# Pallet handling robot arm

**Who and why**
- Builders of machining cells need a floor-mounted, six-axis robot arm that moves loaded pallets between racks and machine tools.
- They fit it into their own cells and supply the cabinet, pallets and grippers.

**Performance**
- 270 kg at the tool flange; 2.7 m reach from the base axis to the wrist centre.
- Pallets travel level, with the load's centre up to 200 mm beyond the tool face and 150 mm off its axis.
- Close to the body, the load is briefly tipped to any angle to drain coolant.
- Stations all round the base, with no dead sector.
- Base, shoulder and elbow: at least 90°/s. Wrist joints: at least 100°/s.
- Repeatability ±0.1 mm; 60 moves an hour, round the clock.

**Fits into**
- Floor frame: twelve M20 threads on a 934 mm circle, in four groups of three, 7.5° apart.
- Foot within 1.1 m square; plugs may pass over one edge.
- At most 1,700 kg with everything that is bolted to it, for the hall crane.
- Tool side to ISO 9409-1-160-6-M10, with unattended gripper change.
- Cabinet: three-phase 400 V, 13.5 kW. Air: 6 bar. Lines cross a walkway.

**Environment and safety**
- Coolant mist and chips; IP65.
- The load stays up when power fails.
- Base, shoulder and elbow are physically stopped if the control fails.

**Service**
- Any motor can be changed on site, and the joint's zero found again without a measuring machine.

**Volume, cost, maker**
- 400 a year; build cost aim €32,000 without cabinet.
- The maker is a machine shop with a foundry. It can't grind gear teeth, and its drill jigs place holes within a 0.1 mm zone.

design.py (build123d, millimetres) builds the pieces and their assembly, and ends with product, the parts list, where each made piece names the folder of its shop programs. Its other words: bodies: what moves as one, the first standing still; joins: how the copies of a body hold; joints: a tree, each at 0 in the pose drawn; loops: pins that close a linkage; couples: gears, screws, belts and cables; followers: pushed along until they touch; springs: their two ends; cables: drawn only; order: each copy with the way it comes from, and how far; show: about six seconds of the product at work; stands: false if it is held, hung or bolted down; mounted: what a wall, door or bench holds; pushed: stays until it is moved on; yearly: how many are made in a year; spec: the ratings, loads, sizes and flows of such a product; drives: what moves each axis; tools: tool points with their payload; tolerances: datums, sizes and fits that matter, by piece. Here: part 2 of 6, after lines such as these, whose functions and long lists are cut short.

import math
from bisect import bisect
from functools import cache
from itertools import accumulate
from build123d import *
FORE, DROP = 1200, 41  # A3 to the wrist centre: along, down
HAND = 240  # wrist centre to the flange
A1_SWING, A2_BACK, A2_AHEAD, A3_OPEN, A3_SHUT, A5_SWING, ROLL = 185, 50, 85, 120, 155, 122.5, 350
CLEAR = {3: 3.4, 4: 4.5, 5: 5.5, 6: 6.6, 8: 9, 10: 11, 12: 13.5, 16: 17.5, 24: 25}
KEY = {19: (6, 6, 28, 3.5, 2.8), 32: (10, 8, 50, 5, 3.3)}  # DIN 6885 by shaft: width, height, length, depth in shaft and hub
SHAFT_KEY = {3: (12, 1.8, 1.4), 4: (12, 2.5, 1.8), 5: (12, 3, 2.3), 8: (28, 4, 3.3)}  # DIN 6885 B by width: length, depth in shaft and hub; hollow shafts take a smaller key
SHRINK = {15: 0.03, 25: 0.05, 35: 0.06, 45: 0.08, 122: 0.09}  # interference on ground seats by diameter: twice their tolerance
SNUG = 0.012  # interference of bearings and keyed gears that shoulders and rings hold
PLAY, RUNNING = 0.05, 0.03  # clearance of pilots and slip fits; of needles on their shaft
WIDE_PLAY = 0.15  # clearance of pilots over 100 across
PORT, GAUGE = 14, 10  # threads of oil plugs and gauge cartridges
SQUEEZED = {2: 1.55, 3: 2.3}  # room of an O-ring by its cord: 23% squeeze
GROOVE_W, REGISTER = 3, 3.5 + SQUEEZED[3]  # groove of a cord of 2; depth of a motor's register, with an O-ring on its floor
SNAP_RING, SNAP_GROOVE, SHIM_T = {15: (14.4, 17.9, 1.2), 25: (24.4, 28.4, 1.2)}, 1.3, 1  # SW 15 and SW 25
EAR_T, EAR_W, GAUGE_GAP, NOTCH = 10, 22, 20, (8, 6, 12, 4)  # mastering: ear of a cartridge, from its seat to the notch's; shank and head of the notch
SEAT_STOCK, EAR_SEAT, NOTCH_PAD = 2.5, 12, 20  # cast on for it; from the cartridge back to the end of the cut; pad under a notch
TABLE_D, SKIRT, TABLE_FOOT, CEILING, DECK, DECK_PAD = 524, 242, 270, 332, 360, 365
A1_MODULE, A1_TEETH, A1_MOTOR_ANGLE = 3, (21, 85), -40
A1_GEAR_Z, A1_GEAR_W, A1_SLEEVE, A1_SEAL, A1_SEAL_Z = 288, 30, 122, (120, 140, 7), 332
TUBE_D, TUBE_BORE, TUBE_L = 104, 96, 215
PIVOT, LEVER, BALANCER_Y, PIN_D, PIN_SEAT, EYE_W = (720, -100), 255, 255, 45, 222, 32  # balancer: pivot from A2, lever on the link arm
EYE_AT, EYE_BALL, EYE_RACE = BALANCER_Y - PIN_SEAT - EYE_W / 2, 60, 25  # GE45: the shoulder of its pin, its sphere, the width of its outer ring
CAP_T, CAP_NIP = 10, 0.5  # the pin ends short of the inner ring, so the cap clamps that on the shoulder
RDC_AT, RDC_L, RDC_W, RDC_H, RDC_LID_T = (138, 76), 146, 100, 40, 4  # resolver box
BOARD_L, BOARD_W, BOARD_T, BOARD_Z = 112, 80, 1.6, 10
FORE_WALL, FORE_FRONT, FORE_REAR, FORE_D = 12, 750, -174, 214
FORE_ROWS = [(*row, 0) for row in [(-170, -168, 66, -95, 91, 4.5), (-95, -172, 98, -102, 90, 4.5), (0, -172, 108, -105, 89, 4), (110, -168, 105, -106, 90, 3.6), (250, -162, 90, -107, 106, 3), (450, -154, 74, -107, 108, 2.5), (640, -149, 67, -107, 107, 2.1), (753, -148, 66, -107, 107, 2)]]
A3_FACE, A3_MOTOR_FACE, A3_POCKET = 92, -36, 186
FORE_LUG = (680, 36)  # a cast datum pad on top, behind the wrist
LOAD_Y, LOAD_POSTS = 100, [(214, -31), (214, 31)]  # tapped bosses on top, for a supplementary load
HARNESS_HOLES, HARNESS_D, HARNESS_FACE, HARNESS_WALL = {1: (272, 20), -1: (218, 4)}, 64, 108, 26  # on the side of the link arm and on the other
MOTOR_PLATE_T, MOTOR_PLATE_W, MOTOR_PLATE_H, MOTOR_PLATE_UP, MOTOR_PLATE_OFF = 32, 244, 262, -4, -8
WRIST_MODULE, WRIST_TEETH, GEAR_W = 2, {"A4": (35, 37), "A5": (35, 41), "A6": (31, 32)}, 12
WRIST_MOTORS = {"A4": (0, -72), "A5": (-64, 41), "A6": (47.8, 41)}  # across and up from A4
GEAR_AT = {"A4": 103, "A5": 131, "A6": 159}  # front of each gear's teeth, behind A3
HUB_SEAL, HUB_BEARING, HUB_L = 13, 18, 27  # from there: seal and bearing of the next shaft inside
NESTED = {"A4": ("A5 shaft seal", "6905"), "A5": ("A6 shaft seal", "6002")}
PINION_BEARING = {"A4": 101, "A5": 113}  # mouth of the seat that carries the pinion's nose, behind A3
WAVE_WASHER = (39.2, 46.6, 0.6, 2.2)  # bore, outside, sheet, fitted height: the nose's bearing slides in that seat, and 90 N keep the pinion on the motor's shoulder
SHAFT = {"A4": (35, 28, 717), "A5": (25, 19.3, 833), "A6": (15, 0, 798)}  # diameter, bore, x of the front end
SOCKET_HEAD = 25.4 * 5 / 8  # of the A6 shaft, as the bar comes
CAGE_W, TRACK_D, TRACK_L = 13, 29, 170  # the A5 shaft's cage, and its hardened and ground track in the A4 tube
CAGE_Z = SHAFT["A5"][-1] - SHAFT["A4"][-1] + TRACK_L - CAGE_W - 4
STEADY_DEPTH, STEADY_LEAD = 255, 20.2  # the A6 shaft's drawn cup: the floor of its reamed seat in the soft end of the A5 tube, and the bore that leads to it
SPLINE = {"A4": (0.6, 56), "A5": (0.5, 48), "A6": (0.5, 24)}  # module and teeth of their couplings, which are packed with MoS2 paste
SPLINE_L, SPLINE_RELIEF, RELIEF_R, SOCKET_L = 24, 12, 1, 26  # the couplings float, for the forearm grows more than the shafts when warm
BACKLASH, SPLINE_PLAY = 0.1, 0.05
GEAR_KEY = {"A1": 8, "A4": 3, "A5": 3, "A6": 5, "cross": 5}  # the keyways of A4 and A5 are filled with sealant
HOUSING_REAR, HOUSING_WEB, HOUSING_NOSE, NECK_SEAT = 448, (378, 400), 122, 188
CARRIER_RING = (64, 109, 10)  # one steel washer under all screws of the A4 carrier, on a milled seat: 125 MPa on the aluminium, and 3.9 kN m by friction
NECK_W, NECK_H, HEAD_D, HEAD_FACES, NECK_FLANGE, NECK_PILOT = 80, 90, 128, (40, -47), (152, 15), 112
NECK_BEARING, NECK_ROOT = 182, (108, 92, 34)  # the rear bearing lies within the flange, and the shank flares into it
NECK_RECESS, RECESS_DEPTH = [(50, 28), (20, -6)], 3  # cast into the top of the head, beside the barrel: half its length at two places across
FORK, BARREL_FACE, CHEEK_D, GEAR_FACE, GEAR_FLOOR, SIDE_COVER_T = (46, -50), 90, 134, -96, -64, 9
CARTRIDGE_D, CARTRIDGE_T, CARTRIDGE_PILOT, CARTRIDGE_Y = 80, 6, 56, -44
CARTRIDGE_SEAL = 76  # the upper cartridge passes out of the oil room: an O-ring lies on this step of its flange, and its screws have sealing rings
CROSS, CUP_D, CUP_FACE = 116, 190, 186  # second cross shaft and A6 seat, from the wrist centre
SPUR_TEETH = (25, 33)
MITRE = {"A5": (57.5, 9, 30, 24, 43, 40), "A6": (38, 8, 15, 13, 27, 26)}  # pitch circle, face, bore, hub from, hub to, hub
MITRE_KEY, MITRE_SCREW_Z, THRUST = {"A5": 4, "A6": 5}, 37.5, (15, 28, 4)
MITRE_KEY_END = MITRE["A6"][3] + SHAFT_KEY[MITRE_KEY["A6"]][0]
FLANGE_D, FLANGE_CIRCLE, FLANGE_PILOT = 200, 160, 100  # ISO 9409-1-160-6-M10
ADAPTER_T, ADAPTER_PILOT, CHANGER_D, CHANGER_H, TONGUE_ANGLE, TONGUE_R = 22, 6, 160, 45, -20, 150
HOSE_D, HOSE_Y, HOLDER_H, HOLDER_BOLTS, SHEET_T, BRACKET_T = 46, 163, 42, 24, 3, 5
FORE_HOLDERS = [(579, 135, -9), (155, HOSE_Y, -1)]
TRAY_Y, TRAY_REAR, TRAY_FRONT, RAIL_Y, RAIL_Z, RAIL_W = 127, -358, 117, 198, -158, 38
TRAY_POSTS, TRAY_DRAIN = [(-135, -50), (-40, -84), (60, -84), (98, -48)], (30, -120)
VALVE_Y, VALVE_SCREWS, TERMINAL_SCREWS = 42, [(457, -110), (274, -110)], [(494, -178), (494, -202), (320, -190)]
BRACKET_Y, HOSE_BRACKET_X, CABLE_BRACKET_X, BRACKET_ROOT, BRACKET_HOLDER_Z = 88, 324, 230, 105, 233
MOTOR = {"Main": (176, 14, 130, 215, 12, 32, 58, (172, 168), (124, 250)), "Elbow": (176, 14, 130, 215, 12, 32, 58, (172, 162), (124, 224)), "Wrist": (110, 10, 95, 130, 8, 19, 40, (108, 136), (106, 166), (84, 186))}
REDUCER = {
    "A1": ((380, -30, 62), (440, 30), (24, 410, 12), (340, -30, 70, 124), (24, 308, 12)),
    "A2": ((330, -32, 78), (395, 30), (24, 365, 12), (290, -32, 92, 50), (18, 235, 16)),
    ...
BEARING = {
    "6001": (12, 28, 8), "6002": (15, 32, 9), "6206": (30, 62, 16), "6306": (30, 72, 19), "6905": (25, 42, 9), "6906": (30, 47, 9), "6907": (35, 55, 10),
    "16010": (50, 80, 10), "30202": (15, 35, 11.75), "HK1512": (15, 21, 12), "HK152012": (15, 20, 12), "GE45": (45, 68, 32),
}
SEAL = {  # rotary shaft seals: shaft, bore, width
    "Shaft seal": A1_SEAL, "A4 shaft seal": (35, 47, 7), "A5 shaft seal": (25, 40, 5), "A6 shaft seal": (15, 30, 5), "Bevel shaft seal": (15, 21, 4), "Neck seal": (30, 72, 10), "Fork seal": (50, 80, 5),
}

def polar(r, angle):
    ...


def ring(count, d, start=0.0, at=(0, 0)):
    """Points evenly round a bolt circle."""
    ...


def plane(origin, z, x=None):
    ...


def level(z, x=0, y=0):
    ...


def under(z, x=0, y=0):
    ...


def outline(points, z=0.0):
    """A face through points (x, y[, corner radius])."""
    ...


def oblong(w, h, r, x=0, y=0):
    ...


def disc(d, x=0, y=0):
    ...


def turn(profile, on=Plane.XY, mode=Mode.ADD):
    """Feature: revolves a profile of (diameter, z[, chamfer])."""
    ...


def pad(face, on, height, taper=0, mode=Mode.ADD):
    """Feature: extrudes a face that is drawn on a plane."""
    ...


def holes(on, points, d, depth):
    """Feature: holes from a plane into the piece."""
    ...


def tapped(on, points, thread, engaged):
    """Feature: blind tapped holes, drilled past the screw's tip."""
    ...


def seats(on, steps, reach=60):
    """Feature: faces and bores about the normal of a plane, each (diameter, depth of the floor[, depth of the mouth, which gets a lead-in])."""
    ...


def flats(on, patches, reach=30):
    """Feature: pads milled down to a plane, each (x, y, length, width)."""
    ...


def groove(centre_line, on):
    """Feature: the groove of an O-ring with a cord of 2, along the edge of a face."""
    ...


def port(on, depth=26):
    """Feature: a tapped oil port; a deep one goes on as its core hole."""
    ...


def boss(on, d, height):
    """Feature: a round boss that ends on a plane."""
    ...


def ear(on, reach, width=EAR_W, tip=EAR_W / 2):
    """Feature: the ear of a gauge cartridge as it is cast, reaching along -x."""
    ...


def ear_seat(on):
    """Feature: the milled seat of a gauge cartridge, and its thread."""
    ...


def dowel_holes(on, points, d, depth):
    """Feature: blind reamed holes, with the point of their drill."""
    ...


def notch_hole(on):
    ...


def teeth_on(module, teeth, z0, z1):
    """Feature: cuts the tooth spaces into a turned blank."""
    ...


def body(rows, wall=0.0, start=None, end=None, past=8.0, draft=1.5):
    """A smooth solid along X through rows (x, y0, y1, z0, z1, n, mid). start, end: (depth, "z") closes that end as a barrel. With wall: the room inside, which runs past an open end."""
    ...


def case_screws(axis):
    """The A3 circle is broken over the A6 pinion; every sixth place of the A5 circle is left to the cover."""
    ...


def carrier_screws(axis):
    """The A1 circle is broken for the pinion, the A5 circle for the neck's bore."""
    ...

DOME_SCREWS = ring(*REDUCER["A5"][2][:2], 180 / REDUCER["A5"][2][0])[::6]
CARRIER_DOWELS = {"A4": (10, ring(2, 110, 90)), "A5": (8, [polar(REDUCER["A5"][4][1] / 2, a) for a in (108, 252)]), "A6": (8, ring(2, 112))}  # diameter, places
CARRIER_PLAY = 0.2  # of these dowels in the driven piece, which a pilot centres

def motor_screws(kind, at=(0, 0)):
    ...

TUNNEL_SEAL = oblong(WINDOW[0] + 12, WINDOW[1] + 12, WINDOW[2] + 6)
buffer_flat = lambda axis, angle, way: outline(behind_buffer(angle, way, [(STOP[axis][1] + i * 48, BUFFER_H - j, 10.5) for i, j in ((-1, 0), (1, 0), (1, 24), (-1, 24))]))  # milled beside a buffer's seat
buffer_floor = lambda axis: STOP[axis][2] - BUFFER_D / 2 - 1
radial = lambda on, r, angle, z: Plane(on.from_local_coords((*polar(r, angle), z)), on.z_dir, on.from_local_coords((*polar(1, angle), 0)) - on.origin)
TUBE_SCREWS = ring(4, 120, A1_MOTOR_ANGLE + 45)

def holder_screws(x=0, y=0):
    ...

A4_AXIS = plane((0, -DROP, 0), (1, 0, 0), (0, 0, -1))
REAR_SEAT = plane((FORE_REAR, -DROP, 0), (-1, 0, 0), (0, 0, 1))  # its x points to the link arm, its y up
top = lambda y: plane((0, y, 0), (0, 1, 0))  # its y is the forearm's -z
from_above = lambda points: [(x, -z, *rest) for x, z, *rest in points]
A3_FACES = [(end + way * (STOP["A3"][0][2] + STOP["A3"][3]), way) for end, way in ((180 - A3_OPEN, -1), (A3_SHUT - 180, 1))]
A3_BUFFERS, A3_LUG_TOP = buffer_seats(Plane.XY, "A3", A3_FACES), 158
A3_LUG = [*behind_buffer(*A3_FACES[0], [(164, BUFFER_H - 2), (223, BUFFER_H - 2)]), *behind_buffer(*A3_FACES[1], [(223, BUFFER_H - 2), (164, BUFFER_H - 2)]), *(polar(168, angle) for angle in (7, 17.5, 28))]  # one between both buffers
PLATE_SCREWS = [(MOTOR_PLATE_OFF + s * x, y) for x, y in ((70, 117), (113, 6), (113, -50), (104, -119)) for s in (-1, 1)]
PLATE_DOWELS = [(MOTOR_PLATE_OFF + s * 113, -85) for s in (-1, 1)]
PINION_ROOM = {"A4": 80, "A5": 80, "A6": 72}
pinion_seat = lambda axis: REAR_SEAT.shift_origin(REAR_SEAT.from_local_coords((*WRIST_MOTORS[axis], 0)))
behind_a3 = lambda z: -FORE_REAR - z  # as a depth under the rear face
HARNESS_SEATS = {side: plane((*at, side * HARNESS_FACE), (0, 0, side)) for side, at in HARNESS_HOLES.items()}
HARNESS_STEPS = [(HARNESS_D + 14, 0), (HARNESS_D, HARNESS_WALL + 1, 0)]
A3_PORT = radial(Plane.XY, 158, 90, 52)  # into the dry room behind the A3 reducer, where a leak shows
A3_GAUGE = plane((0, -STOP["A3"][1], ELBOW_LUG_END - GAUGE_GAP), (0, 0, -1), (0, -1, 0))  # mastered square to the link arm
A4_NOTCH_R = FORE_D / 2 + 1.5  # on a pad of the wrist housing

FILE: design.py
A4_GAUGE = plane((FORE_FRONT + 14, -DROP - A4_NOTCH_R - GAUGE_GAP, 0), (0, -1, 0))
FORE_SEATS = {
    "A3": (level(A3_FACE), [(328, 0), (REDUCER["A3"][0][0], 30, 0)]),
    "A3 motor": (under(A3_MOTOR_FACE), [(MOTOR["Elbow"][2], 4, 0), (52, 14)]),
    "A4": (A4_AXIS.offset(FORE_FRONT), [(FORE_D + 10, 0), (REDUCER["A4"][0][0], 6 - REDUCER["A4"][0][1], 0)]),
    "gear case": (REAR_SEAT, [(76, behind_a3(101)), (BEARING["6907"][1] - SNUG, behind_a3(91), behind_a3(101)), (SEAL["A4 shaft seal"][1], behind_a3(82)), (40, behind_a3(76))]),
    **{f"{a} pinion": (pinion_seat(a), [(66, behind_a3(z)), (BEARING["6906"][1], behind_a3(z - BEARING["6906"][2] - WAVE_WASHER[3]), behind_a3(z))]) for a, z in PINION_BEARING.items()},
}
A3_MOTOR_FLATS = [(0, 0, A3_POCKET - 8, A3_POCKET - 8)]
BRACKET_SCREWS = [(x + s * 12, BRACKET_ROOT) for x in (HOSE_BRACKET_X, CABLE_BRACKET_X) for s in (-1, 1)]
FORE_FLATS = {TRAY_Y: [(x, z, 34, 34) for x, z in TRAY_POSTS], BRACKET_Y: [(x, 99, 66, 46) for x in (HOSE_BRACKET_X, CABLE_BRACKET_X)], VALVE_Y: [(x, -112, 40, 34) for x, _ in VALVE_SCREWS],
              LOAD_Y: [(x, z, 26, 26) for x, z in LOAD_POSTS], **{y - HOLDER_H: [(x, z, 56, 84)] for x, y, z in FORE_HOLDERS}}


def plate_outline():
    return oblong(MOTOR_PLATE_W, MOTOR_PLATE_H, 24, MOTOR_PLATE_OFF, MOTOR_PLATE_UP)


@cache
def forearm_casting():
    with BuildPart() as room:
        add(body(FORE_ROWS, FORE_WALL))
        turn([(0, 62), (322, 62), (350, 90), (0, 90)], mode=Mode.SUBTRACT)  # seat of the A3 reducer
        turn([(0, 20), (184, 20), (262, 62), (262, 120), (0, 120)])
        pad(oblong(100, 400, 0, -143, 0), level(56), 64, mode=Mode.SUBTRACT)  # shuts the gear case off from that seat
        turn([(0, 66), (262, 66), (262, 120), (0, 120)])
        for axis, at in WRIST_MOTORS.items():
            pad(disc(PINION_ROOM[axis], *at), REAR_SEAT.offset(8), FORE_REAR + GEAR_AT[axis] - 11)  # round the pinions
        pad(oblong(A3_POCKET + 16, A3_POCKET + 16, 26), level(-130), 106, mode=Mode.SUBTRACT)  # round the A3 motor
        for x, y in motor_screws("Elbow"):
            turn([(0, -30), (32, -30), (28, -1, 3), (0, -1)], level(0, x, y), Mode.SUBTRACT)
        pad(oblong(400, 400, 0), A4_AXIS.offset(-100), 8, mode=Mode.SUBTRACT)  # front wall of the gear case
        turn([(0, -103), (68, -103), (68, -78), (0, -78)], A4_AXIS, Mode.SUBTRACT)
        for axis, z in PINION_BEARING.items():
            pad(disc(64), pinion_seat(axis).offset(-behind_a3(z + 2)), 82 - z - 2, mode=Mode.SUBTRACT)  # bosses of the pinions' bearings
        turn([(152, 790), (152, 692), (230, 672), (230, 790)], A4_AXIS, Mode.SUBTRACT)  # seat of the A4 reducer
        for on in HARNESS_SEATS.values():
            pad(disc(HARNESS_D + 18), on, -HARNESS_WALL, mode=Mode.SUBTRACT)
    with BuildPart() as arm:
        add(body(FORE_ROWS))
        turn([(0, 24), (214, 24), (322, 62, 8), (322, A3_FACE + 3), (0, A3_FACE + 3)])
        pad(oblong(A3_POCKET + 15, A3_POCKET + 15, 26), level(-110), 70)
        pad(plate_outline(), REAR_SEAT.offset(3), -16)
        turn([(0, 0), (PINION_ROOM["A5"] + 18, 0), (PINION_ROOM["A5"] + 18, -behind_a3(PINION_BEARING["A5"] - 18), 8), (0, -behind_a3(PINION_BEARING["A5"] - 18))], pinion_seat("A5"))  # round the A5 pinion
        pad(outline(A3_LUG), level(54), A3_LUG_TOP - 54)
        for x, z in TRAY_POSTS:
            boss(plane((x, TRAY_Y + 2, z), (0, 1, 0)), 22, 62)
        for x, z in LOAD_POSTS:
            boss(plane((x, LOAD_Y + 2, z), (0, 1, 0)), 20, 20)
        boss(A3_PORT, 24, 34)
        for x, y, z in FORE_HOLDERS:
            pad(oblong(46, 74, 10, x, -z), top(y - HOLDER_H + 2), -48)
        for x in (HOSE_BRACKET_X, CABLE_BRACKET_X):
            pad(outline([(50, BRACKET_Y + 2), (118, BRACKET_Y + 2), (118, BRACKET_Y - 24, 6), (70, 40)]), plane((x + 26, 0, 0), (-1, 0, 0), (0, 0, 1)), 52)
        for x, _ in VALVE_SCREWS:
            pad(outline([(-60, VALVE_Y + 2), (-122, VALVE_Y + 2), (-122, VALVE_Y - 22, 6), (-90, -10)]), plane((x + 14, 0, 0), (-1, 0, 0), (0, 0, 1)), 28)
        for on in HARNESS_SEATS.values():
            boss(on.offset(2), HARNESS_D + 12, HARNESS_WALL + 1)
        pad(oblong(30, 18, 5, *FORE_LUG), top(FORE_D / 2 - DROP + 2), -18, taper=-12)
        ear(A3_GAUGE, 29, 30)
        pad(oblong(16, 30, 3, -21, 0), A3_GAUGE.offset(-2), 36)
        pad(oblong(34, 30, 3, -30, 0), A3_GAUGE.offset(12), 22)
        ear(A4_GAUGE, 32, 30)
        pad(oblong(16, 28, 3, -24, 0), A4_GAUGE.offset(-2), -24)
        add(room.part, mode=Mode.SUBTRACT)
        pad(oblong(A3_POCKET, A3_POCKET, 14), level(-130), 96, mode=Mode.SUBTRACT)
        pad(oblong(A3_POCKET - 16, A3_POCKET - 16, 12), level(-33), -5)
        for on in HARNESS_SEATS.values():
            holes(on, [(0, 0)], HARNESS_D - 6, HARNESS_WALL + 12)
    return arm.part


@cache
def make_forearm():
    with BuildPart() as arm:
        add(forearm_casting())
        flats(REAR_SEAT, [(MOTOR_PLATE_OFF, MOTOR_PLATE_UP, MOTOR_PLATE_W + 10, MOTOR_PLATE_H + 10)])
        flats(under(A3_MOTOR_FACE), A3_MOTOR_FLATS, 4)
        for name, (on, steps) in FORE_SEATS.items():
            seats(on, steps, 6 if on.z_dir == REAR_SEAT.z_dir else 30)
        for on in HARNESS_SEATS.values():
            seats(on, HARNESS_STEPS, 3)
        for y, patches in FORE_FLATS.items():
            flats(top(y), from_above(patches), 4)
        tapped(level(A3_FACE), case_screws("A3"), 10, 17)
        for (angle, way), on in zip(A3_FACES, A3_BUFFERS):
            pad(buffer_flat("A3", angle, way), level(buffer_floor("A3")), 70, mode=Mode.SUBTRACT)
            tapped(on, [(0, 0)], 8, 14)
        tapped(under(A3_MOTOR_FACE), motor_screws("Elbow"), 12, 21)
        tapped(A4_AXIS.offset(FORE_FRONT), case_screws("A4"), 8, 24)
        holes(REAR_SEAT, PLATE_SCREWS, 8, 15)
        holes(REAR_SEAT, PLATE_DOWELS, 8, 15)
        tapped(top(TRAY_Y), from_above(TRAY_POSTS), 8, 13)
        tapped(top(BRACKET_Y), from_above(BRACKET_SCREWS), 8, 13)
        tapped(top(VALVE_Y), from_above(VALVE_SCREWS), 8, 13)
        tapped(top(LOAD_Y), from_above(LOAD_POSTS), 8, 11)
        port(A3_PORT, 48)
        for x, y, z in FORE_HOLDERS:
            tapped(top(y - HOLDER_H), holder_screws(x, -z), 8, 13)
        for on in (A3_GAUGE, A4_GAUGE):
            ear_seat(on)
    return arm.part


# ================================================================ wrist housing and neck
NECK_SCREWS = [polar(66, a + s) for a in (90, 270) for s in (-32, -15, 15, 32)]  # their heads pass the head of the neck
NECK_DOWELS = ring(2, 132)
NECK_THREAD = 34  # the housing's inner flange, which is tapped through
NOTCH_SPOT = [(NOTCH_PAD + 6, 0)]
HOUSING_PORTS = [radial(Plane.XY, FORE_D / 2, 0, z) for z in (258, 343, 368)]  # into the dry room between the seals, where a leak shows
HOUSING_PLUG = radial(Plane.XY, FORE_D / 2, 0, NECK_SEAT + 12)  # keeps a thread for a lifting eye clean
A4_NOTCH = radial(Plane.XY, A4_NOTCH_R, 180, FORE - A4_GAUGE.origin.X)
HOUSING_SEATS = {
    "rear": (level(HOUSING_REAR), [(FORE_D + 10, 0), (200, HOUSING_REAR - HOUSING_WEB[1]), (REDUCER["A4"][3][0], HOUSING_REAR - HOUSING_WEB[1] + 4, HOUSING_REAR - HOUSING_WEB[1])]),
    "front": (under(NECK_SEAT), [(NECK_FLANGE[0] + 2, 0), (NECK_PILOT, NECK_THREAD + 1, 0)]),
    "web": (under(HOUSING_WEB[0]), [(CARRIER_RING[1] + 1, 0)]),
}


@cache
def housing_casting():
    with BuildPart() as housing:
        with BuildSketch(Plane.XZ):
            with BuildLine():
                Polyline((FORE_D / 2, 190), (FORE_D / 2, HOUSING_REAR + 3), (97, HOUSING_REAR + 3), (97, HOUSING_WEB[1] + 3), (30, HOUSING_WEB[1] + 3), (30, HOUSING_WEB[0] - 3), (63, HOUSING_WEB[0] - 3), (66, HOUSING_WEB[0]), (88, HOUSING_WEB[0]), (97, HOUSING_WEB[0] - 9),
                         (97, NECK_SEAT + NECK_THREAD + 10), (84, NECK_SEAT + NECK_THREAD), (53, NECK_SEAT + NECK_THREAD - 3), (53, NECK_SEAT - 3), (77, NECK_SEAT - 3), (79, HOUSING_NOSE), (88, HOUSING_NOSE))
                TangentArc((FORE_D / 2, 190), (88, HOUSING_NOSE), tangent=(0, -1))
            make_face()
        revolve(axis=Axis.Z)
        boss(A4_NOTCH.offset(SEAT_STOCK), NOTCH_PAD, 8)
        for side in (-1, 1):  # the nose is cut back above and below, to let the swing frame fold
            slope = math.tan(math.radians(A5_SWING - 90))
            pad(outline([(side * 8, HOUSING_NOSE), (side * 120, HOUSING_NOSE + 112 * slope), (side * 120, 100), (side * 8, 100)]), plane((0, 120, 0), (0, -1, 0)), 240, mode=Mode.SUBTRACT)
    return housing.part


@cache
def make_wrist_housing():
    with BuildPart() as housing:
        add(housing_casting())
        for on, steps in HOUSING_SEATS.values():
            seats(on, steps, 5)
        holes(level(HOUSING_WEB[1]), carrier_screws("A4"), CLEAR[10], 24)
        holes(level(HOUSING_WEB[1]), CARRIER_DOWELS["A4"][1], CARRIER_DOWELS["A4"][0] + CARRIER_PLAY, 26)
        holes(under(NECK_SEAT), NECK_SCREWS, 10, NECK_THREAD)
        holes(under(NECK_SEAT), NECK_DOWELS, 10, NECK_THREAD + 2)
        for on in HOUSING_PORTS:
            port(on, 12)
        tapped(HOUSING_PLUG, [(0, 0)], PORT, 10)
        seats(A4_NOTCH, NOTCH_SPOT, 4)
        holes(A4_NOTCH, [(0, 0)], NOTCH[0], 12)
    return housing.part


across = lambda y, z=0: plane((0, y, z), (0, 1, 0), (0, 0, 1))  # toward the A5 barrel; its y is the piece's x
back = lambda y, z=0: plane((0, y, z), (0, -1, 0), (0, 0, 1))  # toward the gear cheek
CARTRIDGE_SCREWS = ring(4, 68, 45)
NECK_PORT = under(-HEAD_D / 2)
A5_GAUGE_AT = polar(84, 14)  # rearward and up from A5, with the hand straight
A5_NOTCH = plane((A5_GAUGE_AT[1], -NECK_W / 2, A5_GAUGE_AT[0]), (0, -1, 0), (A5_GAUGE_AT[1], 0, A5_GAUGE_AT[0]))
NECK_END, NECK_CORE, NECK_SEAL = NECK_SEAT + 28, 54, 116
FORK_SHOULDER = 74  # touches only the outer ring of the fork's bearing
NECK_CIRCLIP, FORK_DEPTH = NECK_BEARING + BEARING["6306"][2], BEARING["16010"][2] + SEAL["Fork seal"][2]
NECK_SEATS = {
    "A5": (across(HEAD_FACES[0]), [(HEAD_D + 2, 0), (64, 50, 0)]),
    "A6": (back(HEAD_FACES[1]), [(HEAD_D + 2, 0), (BEARING["16010"][1] - SNUG, FORK_DEPTH, 0), (FORK_SHOULDER, FORK_DEPTH + 2), (60, 39)]),
}
NECK_BORE = [(62 - SNUG, 20), (62 - SNUG, 64, 0.4), (64, 64), (64, NECK_BEARING), (72, NECK_BEARING), (72, NECK_CIRCLIP), (75, NECK_CIRCLIP), (75, NECK_CIRCLIP + 2.6), (72, NECK_CIRCLIP + 2.6), (72, NECK_END, 1)]
NECK_TURNED = [(NECK_PILOT - WIDE_PLAY, NECK_END, 1), (NECK_PILOT - WIDE_PLAY, NECK_SEAT), (NECK_FLANGE[0] + 10, NECK_SEAT)]


@cache
def neck_casting():
    with BuildPart() as recess:
        pad(outline([(y, side * z, 3) for side in (-1, 1) for z, y in NECK_RECESS[::side]]), plane((NECK_H / 2, 0, 0), (1, 0, 0)), HEAD_D / 2)
        pad(disc(HEAD_D - 2 * RECESS_DEPTH), across(HEAD_FACES[1]), HEAD_D, mode=Mode.SUBTRACT)
    with BuildPart() as neck:
        turn([(0, HEAD_FACES[1] - 2), (HEAD_D, HEAD_FACES[1] - 2, 5), (HEAD_D, HEAD_FACES[0] + 2, 2), (0, HEAD_FACES[0] + 2)], across(0))
        loft([level(z) * oblong(h, NECK_W - 2, r) for z, h, r in ((20, NECK_H + 14, 16), (75, NECK_H, 20), (125, NECK_H, 24), (NECK_SEAT - NECK_FLANGE[1] + 1, NECK_H + 12, 28))])
        loft([level(140) * oblong(NECK_H - 2, NECK_W - 6, 26), level(NECK_SEAT - NECK_FLANGE[1] + 1) * oblong(*NECK_ROOT)])
        turn([(0, NECK_SEAT - NECK_FLANGE[1]), (NECK_FLANGE[0], NECK_SEAT - NECK_FLANGE[1], 2), (NECK_FLANGE[0], NECK_SEAT + 2.5), (NECK_PILOT + 5, NECK_SEAT + 2.5), (NECK_PILOT + 5, NECK_END + 2.5), (0, NECK_END + 2.5)])
        add(recess.part, mode=Mode.SUBTRACT)
        boss(A5_NOTCH.offset(SEAT_STOCK), NOTCH_PAD, 8)
        turn([(0, -10), (NECK_CORE, -10, 8), (NECK_CORE, NECK_END + 10), (0, NECK_END + 10)], mode=Mode.SUBTRACT)  # cored
        holes(across(50), [(0, 0)], 42, 100)
    return neck.part

@cache
def make_wrist_neck():
    with BuildPart() as neck:
        add(neck_casting())
        turn([(0, NECK_BORE[0][1]), *NECK_BORE, *NECK_TURNED, (NECK_TURNED[-1][0], NECK_END + 10), (0, NECK_END + 10)], mode=Mode.SUBTRACT)
        for on, steps in NECK_SEATS.values():
            seats(on, steps, 4)
        tapped(across(HEAD_FACES[0]), carrier_screws("A5"), 12, 22)
        holes(across(HEAD_FACES[0]), CARRIER_DOWELS["A5"][1], CARRIER_DOWELS["A5"][0] + CARRIER_PLAY, 14)
        groove(disc(NECK_SEAL), across(HEAD_FACES[0]))
        holes(level(NECK_SEAT), NECK_SCREWS, CLEAR[10], NECK_FLANGE[1])
        holes(level(NECK_SEAT), NECK_DOWELS, 10 + PLAY, NECK_FLANGE[1])
        port(NECK_PORT, 44)
        seats(A5_NOTCH, NOTCH_SPOT, 4)
        notch_hole(A5_NOTCH)
    return neck.part


# ================================================================ swing frame: z toward the flange, y toward the A5 barrel
CHEEK_RUN, CHEEK_RIM, IDLER_SHANK = 106, 16, 14  # between the two round ends of the gear cheek; its wall; the seat of the idler's pin
SIDE_SCREWS = [polar(60, a) for a in (100, 150, 210, 260)] + [(CHEEK_RUN / 2, s * 60) for s in (-1, 1)] + [(CHEEK_RUN + x, y) for x, y in (polar(60, a) for a in (-75, -25, 25, 75))]
CROSS_TUBE = 90  # cored as far as the A6 axis, and solid from there to the barrel
CUP_PORTS = [radial(Plane.XY, CROSS_TUBE / 2 + 2, angle, CROSS + z) for angle, z in ((0, -2), (180, 2))]  # to fill and to drain the room of the A6 reducer
A5_GAUGE = plane((-A5_GAUGE_AT[1], -NECK_W / 2 - GAUGE_GAP, -A5_GAUGE_AT[0]), (0, -1, 0), (-A5_GAUGE_AT[1], 0, -A5_GAUGE_AT[0]))
A6_GAUGE_BACK, A6_EAR_TIP = 22, 10  # from the tool's face; the ear's tip is milled, so a tool's collar 10 deep passes 2 beyond it
A6_GAUGE = radial(Plane.XY, FLANGE_D / 2 + GAUGE_GAP, 135, HAND - A6_GAUGE_BACK)
A6_EAR_END, A6_EAR_FLATS = Plane(A6_GAUGE.from_local_coords((A6_EAR_TIP, 0, -EAR_T / 2)), A6_GAUGE.z_dir, A6_GAUGE.x_dir), [(0, 0, 24, 32)]
SWING_SEATS = {
    "A5": (across(BARREL_FACE), [(FORE_D + 4, 0), (REDUCER["A5"][0][0], 46, 0)]),
    "upper": (back(GEAR_FLOOR), [(CARTRIDGE_D + 2, CARTRIDGE_T), (CARTRIDGE_PILOT, 16, CARTRIDGE_T)]),
    "lower": (back(GEAR_FLOOR, CROSS), [(CARTRIDGE_D + 2, CARTRIDGE_T), (CARTRIDGE_PILOT, 58, CARTRIDGE_T)]),
    "A6": (level(CUP_FACE), [(CUP_D + 10, 0), (REDUCER["A6"][0][0], SQUEEZED[3] - REDUCER["A6"][0][1], 0), (50, 94)]),
}


def cheek_outline(inset=0):
    return oblong(CHEEK_RUN + CHEEK_D - 2 * inset, CHEEK_D - 2 * inset, CHEEK_D / 2 - inset - 0.5, CHEEK_RUN / 2, 0)


@cache
def swing_casting():
    with BuildPart() as swing:
        turn([(0, FORK[0]), (FORE_D, FORK[0], 9), (FORE_D, BARREL_FACE + 2), (0, BARREL_FACE + 2)], across(0))
        pad(outline([(60, -78), (165, -52), (165, 52), (60, 78)]), across(FORK[0] + 1), 30)
        pad(cheek_outline(), back(FORK[1]), FORK[1] - GEAR_FACE + 2)
        turn([(0, FORK[1] - 4), (CROSS_TUBE, FORK[1] - 4), (CROSS_TUBE, FORK[0] + 4), (0, FORK[0] + 4)], across(0, CROSS))
        for on in CUP_PORTS:
            boss(on, 26, 8)
        turn([(0, CROSS + 4), (80, CROSS + 4), (CUP_D, 158, 8), (CUP_D, CUP_FACE + 2), (0, CUP_FACE + 2)])
        ear(A5_GAUGE, 26, 30)
        ear(A6_GAUGE, 54, 30, A6_EAR_TIP + SEAT_STOCK)
        pad(oblong(20, 28, 3, -45, 0), A6_GAUGE.offset(-2), -29)
        pad(cheek_outline(CHEEK_RIM + 2), back(GEAR_FLOOR - 2), 50, mode=Mode.SUBTRACT)
        holes(across(BARREL_FACE + 2), [(0, 0)], REDUCER["A5"][0][0] - 6, 60)
        holes(back(GEAR_FLOOR), [(0, 0)], CARTRIDGE_PILOT - 6, 30)
        holes(level(CUP_FACE + 2), [(0, 0)], REDUCER["A6"][0][0] - 6, 24)
        holes(level(CUP_FACE), [(0, 0)], 42, 90)
        holes(back(GEAR_FLOOR, CROSS), [(0, 0)], CARTRIDGE_PILOT - 8, -GEAR_FLOOR)
    return swing.part


@cache
def make_swing_frame():
    with BuildPart() as swing:
        add(swing_casting())
        flats(back(GEAR_FACE), [(CHEEK_RUN / 2, 0, CHEEK_RUN + CHEEK_D + 4, CHEEK_D + 4)])
        pad(cheek_outline(CHEEK_RIM), back(GEAR_FLOOR), 40, mode=Mode.SUBTRACT)
        for on, steps in SWING_SEATS.values():
            seats(on, steps, 4)
        tapped(across(BARREL_FACE), case_screws("A5"), 6, 12)
        tapped(back(GEAR_FACE), SIDE_SCREWS, 5, 8)
        for z in (0, CROSS):
            tapped(back(GEAR_FLOOR + CARTRIDGE_T, z), CARTRIDGE_SCREWS, 5, 8)
        holes(back(GEAR_FLOOR), [(CROSS / 2, 0)], IDLER_SHANK, FORK[1] - GEAR_FLOOR)
        tapped(level(CUP_FACE), case_screws("A6"), 8, 14)
        for on in CUP_PORTS:
            port(on, 28)
        flats(A6_EAR_END, A6_EAR_FLATS, 4)
        for on in (A5_GAUGE, A6_GAUGE):
            ear_seat(on)
    return swing.part


DOME_D, DOME_RIM, DOME_H, DOME_SEAT, DOME_BORE, DOME_SEAL = 210, 16, 54, 6, 168, 176


@cache
def dome_casting():
    with BuildPart() as dome:
        with BuildSketch(Plane.XZ):
            with BuildLine():
                Polyline((DOME_BORE / 2, 18), (DOME_BORE / 2 + 0.6, -2), (DOME_D / 2 + 0.4, -2), (DOME_D / 2, DOME_RIM), (DOME_D / 2 - 1, DOME_RIM + 3), (100, DOME_RIM + 4))
                Spline((100, DOME_RIM + 4), (89, 35), (55, 49), (16, DOME_H), tangents=((-0.5, 1), (-1, 0.02)))
                Polyline((16, DOME_H), (0, DOME_H), (0, DOME_H - 12), (16, DOME_H - 12), (22, DOME_H - 7))
                Spline((22, DOME_H - 7), (54, 42), (77, 32), (DOME_BORE / 2, 18), tangents=((1, -0.05), (0.1, -1)))
            make_face()
        revolve(axis=Axis.Z)
    return dome.part


@cache
def make_a5_cover():
    with BuildPart() as dome:
        add(dome_casting())
        seats(under(0), [(DOME_D + 10, 0), (DOME_SEAL, SQUEEZED[2])])
        holes(level(DOME_H), case_screws("A5"), 11, DOME_H)  # these screws bear on the reducer's steel flange
        holes(level(DOME_H), DOME_SCREWS, 11, DOME_H - DOME_SEAT)
        holes(level(DOME_SEAT), DOME_SCREWS, CLEAR[6], DOME_SEAT)
        port(level(DOME_H), 14)
    return dome.part


def tip_d(module, teeth):
    return module * (teeth + 2)


def keyway(shaft, on, length, key=None):
    """Feature: the keyway of a hub, for a motor's key or for one of this width."""
    width, depth = (key, SHAFT_KEY[key][2]) if key else (KEY[shaft][0], KEY[shaft][4])
    pad(oblong(shaft / 2 + depth, width, 0, (shaft / 2 + depth) / 2, 0), on, length, mode=Mode.SUBTRACT)


def key_floor(shaft, key):
    return shaft / 2 - SHAFT_KEY[key][1]


def key_seats(spans):
    """Feature: keyways in a shaft, each (diameter, key, z where the cutter starts, z where the key ends)."""
    for shaft, key, start, end in spans:
        pad(Face(Edge.make_line((start, 0), (end, 0)).offset_2d(key / 2)), plane((key_floor(shaft, key), 0, 0), (1, 0, 0), (0, 0, 1)), key, mode=Mode.SUBTRACT)


def ring_groove(d, z, way):
    """Points of a rising profile: the groove of a snap ring that bears on the face at z and lies that way from it."""
    z0, z1 = sorted((z, z + way * SNAP_GROOVE))
    return [(d, z0), (SNAP_RING[round(d)][0], z0), (SNAP_RING[round(d)][0], z1), (d, z1)]


def pinion_span(axis):
    """Where a pinion's teeth lie, from its motor's flange."""
    far = DECK_PAD - A1_GEAR_Z + 2 if axis == "A1" else MOTOR_PLATE_T - FORE_REAR - GEAR_AT[axis]
    return far - (A1_GEAR_W + 4 if axis == "A1" else GEAR_W + 1), far


PINION = {"A1": (A1_MODULE, A1_TEETH[0], 32, 52), **{a: (WRIST_MODULE, WRIST_TEETH[a][0], 19, 35) for a in WRIST_TEETH}}  # module, teeth, bore, hub
SET_SCREW = {"A1": (8, 20), "A6": (5, 12)}  # thread and place; the A4 and A5 pinions lie between their own sprung bearing and the motor's shoulder
SHAFT_SHOULDER = 4  # of the motors, from the flange
NOSE_D, NOSE_COLLAR, NOSE_BALL = BEARING["6906"][0] + SNUG, 35, 4.8
pinion_nose = lambda axis: MOTOR_PLATE_T - FORE_REAR - PINION_BEARING[axis]  # where its bearing starts


def pinion_profile(axis):
    (module, teeth, bore, hub), (near, far) = PINION[axis], pinion_span(axis)
    blank = [(bore, SHAFT_SHOULDER, 0.5), (hub, SHAFT_SHOULDER, 0.5), (hub, near), (tip_d(module, teeth), near, 0.5), (tip_d(module, teeth), far, 0.5)]
    if axis in SET_SCREW:
        return [*blank, (bore, far, 0.5)]
    z, end = pinion_nose(axis), pinion_nose(axis) + BEARING["6906"][2]
    return [*blank, (NOSE_COLLAR, far), (NOSE_COLLAR, z), (NOSE_D, z), (NOSE_D, end, 0.5), (bore, end, 0.5)]


@cache
def make_pinion(axis):
    module, teeth, bore, hub = PINION[axis]
    near, far = pinion_span(axis)
    with BuildPart() as pinion:
        turn(pinion_profile(axis))
        teeth_on(module, teeth, near, far)
        keyway(bore, Plane.XY, pinion_profile(axis)[-1][1])
        if axis in SET_SCREW:
            holes(plane((0, hub / 2, SET_SCREW[axis][1]), (0, 1, 0)), [(0, 0)], SET_SCREW[axis][0], hub / 2)
    return pinion.part


CROSS_D = MITRE["A6"][2]
GEAR_BORE = {"A1": A1_SLEEVE, "cross": CROSS_D, **{a: SHAFT[a][0] for a in SHAFT}}


def gear_profile(name):
    if name == "A1":
        d, bore = tip_d(A1_MODULE, A1_TEETH[1]), A1_SLEEVE - SHRINK[A1_SLEEVE]
        return [(bore, 0, 1), (d, 0, 0.5), (d, A1_GEAR_W, 0.5), (bore, A1_GEAR_W, 1)]
    if name == "cross":
        d = tip_d(WRIST_MODULE, SPUR_TEETH[0])
        return [(CROSS_D, -6, 0.5), (26, -6, 0.5), (26, 0), (d, 0, 0.5), (d, GEAR_W, 0.5), (CROSS_D, GEAR_W, 0.5)]
    if name == "idler":
        d, bore = tip_d(WRIST_MODULE, SPUR_TEETH[1]), BEARING["6001"][1] - SNUG
        return [(bore, -1, 0.5), (40, -1), (40, 0), (d, 0, 0.5), (d, GEAR_W, 0.5), (40, GEAR_W), (40, 17), (bore, 17, 0.5), (bore, 9), (24, 9), (24, 7), (bore, 7)]
    d, bore, (front, reach) = tip_d(WRIST_MODULE, WRIST_TEETH[name][1]), SHAFT[name][0] + SNUG - SHRINK[SHAFT[name][0]], {"A4": (41, 2), "A5": (30, 1), "A6": (19, 1)}[name]
    nose = [(bore, -reach, 0.4), (front, -reach), (front, 0), (d, 0, 0.5), (d, GEAR_W, 0.5)]
    if name == "A6":
        return [*nose, (front, GEAR_W), (front, GEAR_W + 3), (bore, GEAR_W + 3, 0.4)]
    seal, seat = SEAL[NESTED[name][0]][1], BEARING[NESTED[name][1]][1] - SNUG  # they carry the next shaft inside
    hub = round(seat) + 12
    return [*nose, (hub, GEAR_W), (hub, HUB_L, 0.5), (seat, HUB_L, 0.5), (seat, HUB_BEARING), (seal, HUB_BEARING), (seal, HUB_SEAL), (bore, HUB_SEAL)]


GEAR = {"A1": (A1_MODULE, A1_TEETH[1], A1_GEAR_W), "cross": (WRIST_MODULE, SPUR_TEETH[0], GEAR_W), "idler": (WRIST_MODULE, SPUR_TEETH[1], GEAR_W), **{a: (WRIST_MODULE, WRIST_TEETH[a][1], GEAR_W) for a in GEAR_AT}}


@cache
def make_gear(name):
    module, teeth, width = GEAR[name]
    with BuildPart() as gear:
        turn(gear_profile(name))
        teeth_on(module, teeth, 0, width)
        if name in GEAR_KEY:
            keyway(GEAR_BORE[name], level(-10), width + 20, GEAR_KEY[name])
    return gear.part


def spline_profile(axis, end, way):
    """From the end of a shaft: the blank of its spline, and the relief where the hob runs out."""
    module, teeth = SPLINE[axis]
    tip, neck = tip_d(module, teeth), round(module * (teeth - 2.5) - 0.2, 1)
    return [(tip, end, 0.5), (tip, end + way * SPLINE_L), (neck, end + way * SPLINE_L), (neck, end + way * (SPLINE_L + SPLINE_RELIEF))]


def socket_outline(axis):
    """The section of the broach for a spline: eight points a tooth."""
    module, teeth = SPLINE[axis]
    r, base = module * teeth / 2, module * teeth / 2 * math.cos(math.radians(20))
    involute = lambda q: math.tan(a := math.acos(min(1, base / q))) - a
    flank = [(q, math.degrees((math.pi * module / 2 - BACKLASH + SPLINE_PLAY) / (2 * r) + involute(r) - involute(q))) for q in (r + k * module for k in (-0.85, -0.3, 0.35, 1.15))]
    return [polar(q, 360 * k / teeth + side * half) for k in range(teeth) for side in (-1, 1) for q, half in flank[::-side]]


def socket(axis, on):
    """Feature: a splined socket."""
    pad(outline(socket_outline(axis)), on, -SOCKET_L, mode=Mode.SUBTRACT)


def round_relief(piece, axis, end, way):
    """Feature: rounds both corners of a spline's relief."""
    *_, (d, z0), (_, z1) = spline_profile(axis, end, way)
    fillet([e for e in piece.edges().filter_by(GeomType.CIRCLE) if abs(e.radius - d / 2) < 0.01 and min(abs(e.arc_center.Z - z) for z in (z0, z1)) < 0.01], RELIEF_R)


STEADY_SEAT, STEADY_Z = BEARING["HK152012"][1] - 0.03, STEADY_DEPTH - BEARING["HK152012"][2]  # R6, for a drawn cup in a thin wall
SHAFT_MOUTH = {  # the bores in the front ends, from within outward
    "A4": [(SHAFT["A4"][1], TRACK_L), (TRACK_D, TRACK_L), (TRACK_D, 0, 0.5)],
    "A5": [(SHAFT["A5"][1], STEADY_DEPTH), (STEADY_SEAT, STEADY_DEPTH), (STEADY_SEAT, STEADY_Z), (STEADY_LEAD, STEADY_Z), (STEADY_LEAD, 0)],
    "A6": [(0, SOCKET_L + 4), (11, SOCKET_L + 4), (11, 0)],
}


def drive_shaft_profile(axis):
    """z runs rearward from the front end. Needles and lips run on the shank; gear and bearing are pressed on the rear end."""
    d, bore, front = SHAFT[axis]
    shank, seat, end = d - RUNNING, front + GEAR_AT[axis] - (12 if axis == "A4" else 10), front + GEAR_AT[axis] + GEAR_W + (12 if axis == "A6" else 0)
    nose = [*spline_profile(axis, 0, 1), (shank, SPLINE_L + SPLINE_RELIEF)] if bore else [(SOCKET_HEAD, 0, 0.5), (SOCKET_HEAD, SOCKET_L + 12), (shank, SOCKET_L + 12)]
    grooves = [*ring_groove(shank, CAGE_Z - 0.1, -1), *ring_groove(shank, CAGE_Z + CAGE_W + 0.1, 1)] if axis == "A5" else []
    return [*SHAFT_MOUTH[axis], *nose, *grooves, (shank, seat), (d + SNUG, seat), (d + SNUG, end, 0.5), (bore, end)]


def drive_key_seats(axis):
    """That of A6 is closed at both ends; the others are open to the rear."""
    d, _, front = SHAFT[axis]
    z = front + GEAR_AT[axis]
    return [(d, GEAR_KEY[axis], z + GEAR_W, z)]


@cache
def make_drive_shaft(axis):
    with BuildPart() as shaft:
        turn(drive_shaft_profile(axis))
        key_seats(drive_key_seats(axis))
        if axis == "A6":
            socket(axis, under(0))
        else:
            round_relief(shaft, axis, 0, 1)
            teeth_on(*SPLINE[axis], 0, SPLINE_L)
    return shaft.part


SOCKET_END = {axis: FORE - SHAFT[axis][-1] + SPLINE_L for axis in ("A5", "A6")}  # rear ends of the bevel shafts, from the wrist centre
NOSE = MITRE["A6"][4] + THRUST[2]  # of the A5 bevel shaft, which carries the thrust of the A6 one
NEEDLES = (NOSE + 1, SOCKET_END["A5"] - SOCKET_L - 25)
NEEDLE_RING = NEEDLES[1] + BEARING["HK1512"][2] + 0.1
IDLER_SEAT = BEARING["6001"][0] + 0.01  # k5
IDLER_END = GEAR_FLOOR - GEAR_FACE - 0.5
JOURNAL_D = BEARING["16010"][0] - RUNNING
GAUGE_PIN, GAUGE_STROKE, SPRING_FLOOR, PIN_CLIPS, NOTCH_DEPTH = 4, 4.5, 2, (-9.65, 15), 1.5
GAUGE_HOME = 3.2  # the pin lies in its notch, with 1.3 of its stroke to spare; at rest it passes 2 over it
GAUGE_SPRING = (0.5, 5.5, 7, 19, PIN_CLIPS[1] - SPRING_FLOOR)  # wire, outside, coils, free and fitted length
MITRE_FRONT, CROSS_GEAR_Z = MITRE["A6"][3] + CARTRIDGE_Y, 27  # on the cross shafts
CONES = (MITRE["A6"][4] + SHIM_T + CARTRIDGE_Y, 20 - BEARING["30202"][2])  # where their taper roller bearings start, back to back
CROSS_ENDS = (MITRE_FRONT - 3, CROSS_GEAR_Z + GEAR_W + 3)
KEY_SEATS = {
    "A5 bevel shaft": [(MITRE["A5"][2], MITRE_KEY["A5"], NOSE, MITRE["A5"][4])], "A6 bevel shaft": [(CROSS_D, MITRE_KEY["A6"], MITRE["A6"][3] - 3, MITRE_KEY_END)],
    "Cross shaft": [(CROSS_D, MITRE_KEY["A6"], CROSS_ENDS[0], MITRE_KEY_END + CARTRIDGE_Y), (CROSS_D, GEAR_KEY["cross"], CROSS_ENDS[1], CROSS_GEAR_Z)],
}
PROFILE = {
    "A5 bevel shaft": [(21 - SNUG, NOSE, 0.5), (30 + SNUG, NOSE, 0.5), (30 + SNUG, 60), (36, 60, 0.5), (36, NECK_BEARING, 0.5), (30 + SNUG, NECK_BEARING), (30 + SNUG, NECK_CIRCLIP), (28.6, NECK_CIRCLIP), (28.6, NECK_CIRCLIP + 1.6),
                       (30 + SNUG, NECK_CIRCLIP + 1.6), (30 + SNUG, NECK_END + 1), (29, NECK_END + 4), (29, SOCKET_END["A5"], 0.5),
                       (23, SOCKET_END["A5"]), (23, SOCKET_END["A5"] - SOCKET_L), (21 - SNUG, SOCKET_END["A5"] - SOCKET_L, 0.4), (21 - SNUG, NEEDLES[1]), (20, NEEDLES[1]), (20, NEEDLES[0] + 12), (21 - SNUG, NEEDLES[0] + 12)],
    "A6 bevel shaft": [(0, MITRE["A6"][3] - 3), (CROSS_D + SNUG, MITRE["A6"][3] - 3, 0.5), *ring_groove(CROSS_D + SNUG, MITRE["A6"][3], -1), (CROSS_D + SNUG, MITRE["A6"][4]), (CROSS_D - RUNNING, MITRE["A6"][4]), *ring_groove(CROSS_D - RUNNING, NEEDLE_RING, 1),
                       (CROSS_D - RUNNING, SOCKET_END["A6"] - SPLINE_L - SPLINE_RELIEF), *spline_profile("A6", SOCKET_END["A6"], -1)[::-1], (0, SOCKET_END["A6"])],
    "Cross shaft": [(0, CROSS_ENDS[0]), (CROSS_D + SNUG, CROSS_ENDS[0], 0.5), *ring_groove(CROSS_D + SNUG, MITRE_FRONT, -1), *ring_groove(CROSS_D + SNUG, CROSS_GEAR_Z + GEAR_W, 1), (CROSS_D + SNUG, CROSS_ENDS[1], 0.5), (0, CROSS_ENDS[1])],
    # The journal slides in the fork's bearing, so the A5 reducer alone locates the swing frame
    "Bearing cartridge": [(35 - SNUG, CONES[0], 0.5), (JOURNAL_D, CONES[0], 2.5), (JOURNAL_D, 4), (CARTRIDGE_PILOT - PLAY, 4, 0.5), (CARTRIDGE_PILOT - PLAY, 20 - CARTRIDGE_T),
                          (CARTRIDGE_SEAL, 20 - CARTRIDGE_T), *((d, 20 - CARTRIDGE_T + SQUEEZED[2]) for d in (CARTRIDGE_SEAL, CARTRIDGE_D)), (CARTRIDGE_D, 20, 1),
                          (35 - SNUG, 20, 0.5), (35 - SNUG, CONES[1]), (30, CONES[1]), (30, CONES[0] + BEARING["30202"][2]), (35 - SNUG, CONES[0] + BEARING["30202"][2])],
    "Idler pin": [(0, -13.5), (IDLER_SHANK + 0.02, -13.5, 0.5), (IDLER_SHANK + 0.02, 0), (17, 0), (17, 6), (IDLER_SEAT, 6), (IDLER_SEAT, 24), (11.5, 24), (11.5, 25.1), (IDLER_SEAT, 25.1), (IDLER_SEAT, IDLER_END, 0.5), (0, IDLER_END)],  # captive under the side cover
    "Balancer pin": [(0, -50), (PIN_D + SHRINK[PIN_D], -50, 1), (PIN_D + SHRINK[PIN_D], 0), (58, 0, 0.5), (58, EYE_AT, 0.5), (PIN_D + SNUG, EYE_AT), (PIN_D + SNUG, EYE_AT + EYE_W - CAP_NIP, 1), (0, EYE_AT + EYE_W - CAP_NIP)],
    "Pin cap": [(CLEAR[12], 0), (58, 0, 0.5), (58, CAP_T, 1.5), (CLEAR[12], CAP_T)],
    "Carrier washer": [(d, z, 0.5) for d, z in ((CARRIER_RING[0], 0), (CARRIER_RING[1], 0), CARRIER_RING[1:], CARRIER_RING[::2])],
    "Cable tube": [(TUBE_BORE, 8 - TUBE_L, 1.5), (TUBE_D - 4 * PLAY, 8 - TUBE_L, 1), (TUBE_D - 4 * PLAY, 0), (134, 0), (134, 8, 1), (TUBE_BORE, 8, 3)],
    # Mastering: a gauge on the cartridge presses the pin on the next link, and the axis is at its mark where the pin lies deepest in the notch
    "Gauge cartridge": [(GAUGE_PIN, -9), (GAUGE, -9, 1), (GAUGE, -3), (7.7, -3), (7.7, 0), (18, 0, 0.5), (18, 6, 1), (13, 6), (13, 20, 1), (8, 20), (8, PIN_CLIPS[1] - GAUGE_STROKE), (5.8, PIN_CLIPS[1] - GAUGE_STROKE), (5.8, SPRING_FLOOR), (GAUGE_PIN, SPRING_FLOOR)],
    "Gauge pin": [(0, -14), (0.6, -14), (GAUGE_PIN - PLAY, -12.3), *(p for z in PIN_CLIPS for p in ((GAUGE_PIN - PLAY, z), (3.2, z), (3.2, z + 0.65), (GAUGE_PIN - PLAY, z + 0.65))), (GAUGE_PIN - PLAY, 22, 0.3), (0, 22)],
    "Gauge notch": [(0, -NOTCH[1]), (NOTCH[0] + 0.02, -NOTCH[1], 0.5), (NOTCH[0] + 0.02, 0), (NOTCH[2], 0), (NOTCH[2], NOTCH[3], 0.5), (0, NOTCH[3])],
    "Tool flange": [(0, -27), (REDUCER["A6"][3][0], -27), (REDUCER["A6"][3][0], -30, 0.5), (146, -30, 1), (146, -28), (FLANGE_D, -28, 1), (FLANGE_D, 0, 1), (FLANGE_PILOT, 0, 1), (FLANGE_PILOT, -8), (0, -8)],
}
FLANGE_SCREWS, FLANGE_DOWEL = ring(6, FLANGE_CIRCLE, 30), [(FLANGE_CIRCLE / 2, 0)]
A6_NOTCH = radial(Plane.XY, FLANGE_D / 2, 180, -A6_GAUGE_BACK)  # A6 is mastered at 45 degrees


@cache
def make_turned(name):
    with BuildPart() as piece:
        turn(PROFILE[name])
    return piece.part


@cache
def make_gauge_notch():
    with BuildPart() as notch:
        turn(PROFILE["Gauge notch"])
        pad(outline([(0, -NOTCH_DEPTH), (2, 2 - NOTCH_DEPTH), (-2, 2 - NOTCH_DEPTH)]), plane((-NOTCH[2], 0, NOTCH[3]), (1, 0, 0)), 2 * NOTCH[2], mode=Mode.SUBTRACT)
    return notch.part


@cache
def make_gauge_spring():
    wire, d, *_, fitted = GAUGE_SPRING
    with BuildPart() as spring:
        turn([(d - 2 * wire, 0), (d, 0), (d, fitted), (d - 2 * wire, fitted)])
    return spring.part


@cache
def make_bevel_shaft(axis):
    with BuildPart() as shaft:
        turn(PROFILE[f"{axis} bevel shaft"])
        key_seats(KEY_SEATS[f"{axis} bevel shaft"])
        if axis == "A6":
            round_relief(shaft, axis, SOCKET_END[axis], -1)
            teeth_on(*SPLINE[axis], SOCKET_END[axis] - SPLINE_L, SOCKET_END[axis])
        else:
            socket(axis, level(SOCKET_END[axis]))
    return shaft.part


@cache
def make_cross_shaft():
    with BuildPart() as shaft:
        turn(PROFILE["Cross shaft"])
        key_seats(KEY_SEATS["Cross shaft"])
    return shaft.part


@cache
def make_bearing_cartridge():
    with BuildPart() as cartridge:
        turn(PROFILE["Bearing cartridge"])
        holes(level(20), CARTRIDGE_SCREWS, CLEAR[5], CARTRIDGE_T)
    return cartridge.part


@cache
def make_balancer_pin():
    with BuildPart() as pin:
        turn(PROFILE["Balancer pin"])
        tapped(level(PROFILE["Balancer pin"][-1][1]), [(0, 0)], 12, 20)
    return pin.part


@cache
def make_carrier_washer():
    with BuildPart() as washer:
        turn(PROFILE["Carrier washer"])
        holes(level(CARRIER_RING[2]), carrier_screws("A4"), CLEAR[10], CARRIER_RING[2])
    return washer.part


@cache
def make_cable_tube():
    with BuildPart() as tube:
        turn(PROFILE["Cable tube"])
        holes(level(8), TUBE_SCREWS, CLEAR[6], 8)
    return tube.part


@cache
def make_tool_flange():
    with BuildPart() as flange:
        turn(PROFILE["Tool flange"])
        holes(level(-8), carrier_screws("A6"), 17.5, 10)
        holes(level(-8), carrier_screws("A6"), CLEAR[10], 20)
        holes(Plane.XY, FLANGE_SCREWS + FLANGE_DOWEL, 10, 28)
        dowel_holes(under(-27), CARRIER_DOWELS["A6"][1], CARRIER_DOWELS["A6"][0] + CARRIER_PLAY, 12)
        notch_hole(A6_NOTCH)
    return flange.part


# ================================================================ milled plates and the resolver box
MOTOR_PLATE_PORTS = [(-72, -34), (-68, -96)]  # to fill up to, and to drain
LAID_RINGS = {"Panel O-ring": TUNNEL_SEAL, "Plate O-ring": oblong(200, 228, 45, MOTOR_PLATE_OFF - 1, 10), "Cover O-ring": cheek_outline(CHEEK_RIM - 3), "Lid O-ring": oblong(BOARD_L + 12, BOARD_W + 12, 8)}  # the middle of their grooves
MOTOR_PLATE_SEATS = {  # the A6 pinion passes through the plate on its motor
    "bearing": [(BEARING["6002"][1] - SNUG, BEARING["6002"][2] + SHIM_T, 0), (26, BEARING["6002"][2] + SHIM_T + 0.5)], **{a: [(MOTOR["Wrist"][2], REGISTER, 0), (72 if a == "A6" else 50, MOTOR_PLATE_T + 1)] for a in WRIST_MOTORS},
}


@cache
def make_motor_plate():
    with BuildPart() as plate:
        pad(plate_outline(), Plane.XY, MOTOR_PLATE_T)
        outside = level(MOTOR_PLATE_T)
        seats(under(0), MOTOR_PLATE_SEATS["bearing"])
        groove(LAID_RINGS["Plate O-ring"], under(0))
        for axis, (x, y) in WRIST_MOTORS.items():
            seats(level(MOTOR_PLATE_T, x, y), MOTOR_PLATE_SEATS[axis])
            tapped(outside, motor_screws("Wrist", (x, y)), 8, 12)  # blind: 4.5 of wall stays where one lies behind the bearing
        holes(outside, PLATE_SCREWS, 14, 9)
        holes(outside, PLATE_SCREWS, CLEAR[8], MOTOR_PLATE_T)
        holes(outside, PLATE_DOWELS, 8 + PLAY, MOTOR_PLATE_T)
        holes(outside, MOTOR_PLATE_PORTS, PORT, MOTOR_PLATE_T)
    return plate.part


SIDE_PORT, SIDE_ROUND = (CHEEK_RUN / 2, 30), 4

@cache
def make_side_cover():
    with BuildPart() as cover:
        pad(cheek_outline(), Plane.XY, SIDE_COVER_T)
        fillet(cover.faces().sort_by(Axis.Z)[-1].edges(), SIDE_ROUND)
        groove(LAID_RINGS["Cover O-ring"], under(0))
        holes(level(SIDE_COVER_T), SIDE_SCREWS, 9.5, 5)
        holes(level(SIDE_COVER_T), SIDE_SCREWS, CLEAR[5], SIDE_COVER_T)
        holes(level(SIDE_COVER_T), [SIDE_PORT], PORT, SIDE_COVER_T)
    return cover.part


TONGUE = plane((*polar(TONGUE_R, TONGUE_ANGLE), ADAPTER_T), (0, 0, 1), (*polar(1, TONGUE_ANGLE), 0))
CHANGER_CLOCK = 150  # the pilot centres the coupling, and a diamond pin in the first of its two dowel holes clocks it
CHANGER_SCREWS, CHANGER_DOWELS, CHANGER_PILOT = ring(6, 122), ring(2, 122, CHANGER_CLOCK), (80, 5)
CHANGER_SEAT = [(CHANGER_PILOT[0], CHANGER_PILOT[1] + 1, 0)]


def adapter_outline():
    tongue = level(0).rotated((0, 0, TONGUE_ANGLE)) * oblong(TONGUE_R + 18, 60, 10, (TONGUE_R + 18) / 2, 0)
    face = (disc(FLANGE_D) + tongue).face()
    return face.fillet_2d(12, [v for v in face.vertices() if abs(Vector(v).length - FLANGE_D / 2) < 0.01 and abs(Vector(v).Y - Vector(v).X * math.tan(math.radians(TONGUE_ANGLE))) > 5 and v.X > 0 and abs(v.Y) > 0.01])


@cache
def make_tool_adapter():
    with BuildPart() as adapter:
        pad(adapter_outline(), Plane.XY, ADAPTER_T)
        turn([(0, -ADAPTER_PILOT), (FLANGE_PILOT - PLAY, -ADAPTER_PILOT, 1), (FLANGE_PILOT - PLAY, 0), (0, 0)])
        holes(level(ADAPTER_T), FLANGE_SCREWS, 17.5, 11)
        holes(level(ADAPTER_T), FLANGE_SCREWS, CLEAR[10], ADAPTER_T)
        holes(level(ADAPTER_T), FLANGE_DOWEL, 10 + PLAY, ADAPTER_T)
        holes(level(ADAPTER_T), CHANGER_SCREWS + CHANGER_DOWELS[:1], 10, ADAPTER_T)
        seats(level(ADAPTER_T), CHANGER_SEAT)
        holes(TONGUE, holder_screws(), 8, ADAPTER_T)
    return adapter.part


LID_SCREWS = [(i * (RDC_L / 2 - 6), j * (RDC_W / 2 - 6)) for i in (-1, 1) for j in (-1, 1)]
BOARD_SCREWS = [(i * (BOARD_L / 2 - 5), j * (BOARD_W / 2 - 5)) for i in (-1, 1) for j in (-1, 1)]
BOARD_SOCKETS = [(x, -20) for x in (-45, -15, 15, 45)] + [(x, 20) for x in (-30, 0, 30)]
LID_SOCKETS = [(x, -y) for x, y in BOARD_SOCKETS]  # across from those of the board, so their pigtails let the lid lift
RDC_FLOOR = 4


def cross_outline(x, y):
    """The box's room, with the corners beyond x and y left standing."""
    quarter = [(BOARD_L / 2 + 2, y, 5.5), (x, y, 2), (x, BOARD_W / 2 + 2, 5.5)]
    return outline([(i * u, j * v, r) for i, j in ((1, 1), (-1, 1), (-1, -1), (1, -1)) for u, v, r in quarter[:: i * j]])


RDC_ROOMS = [(oblong(BOARD_L + 4, BOARD_W + 4, 5.5), RDC_FLOOR + BOARD_Z), (cross_outline(44, 28), RDC_FLOOR)]
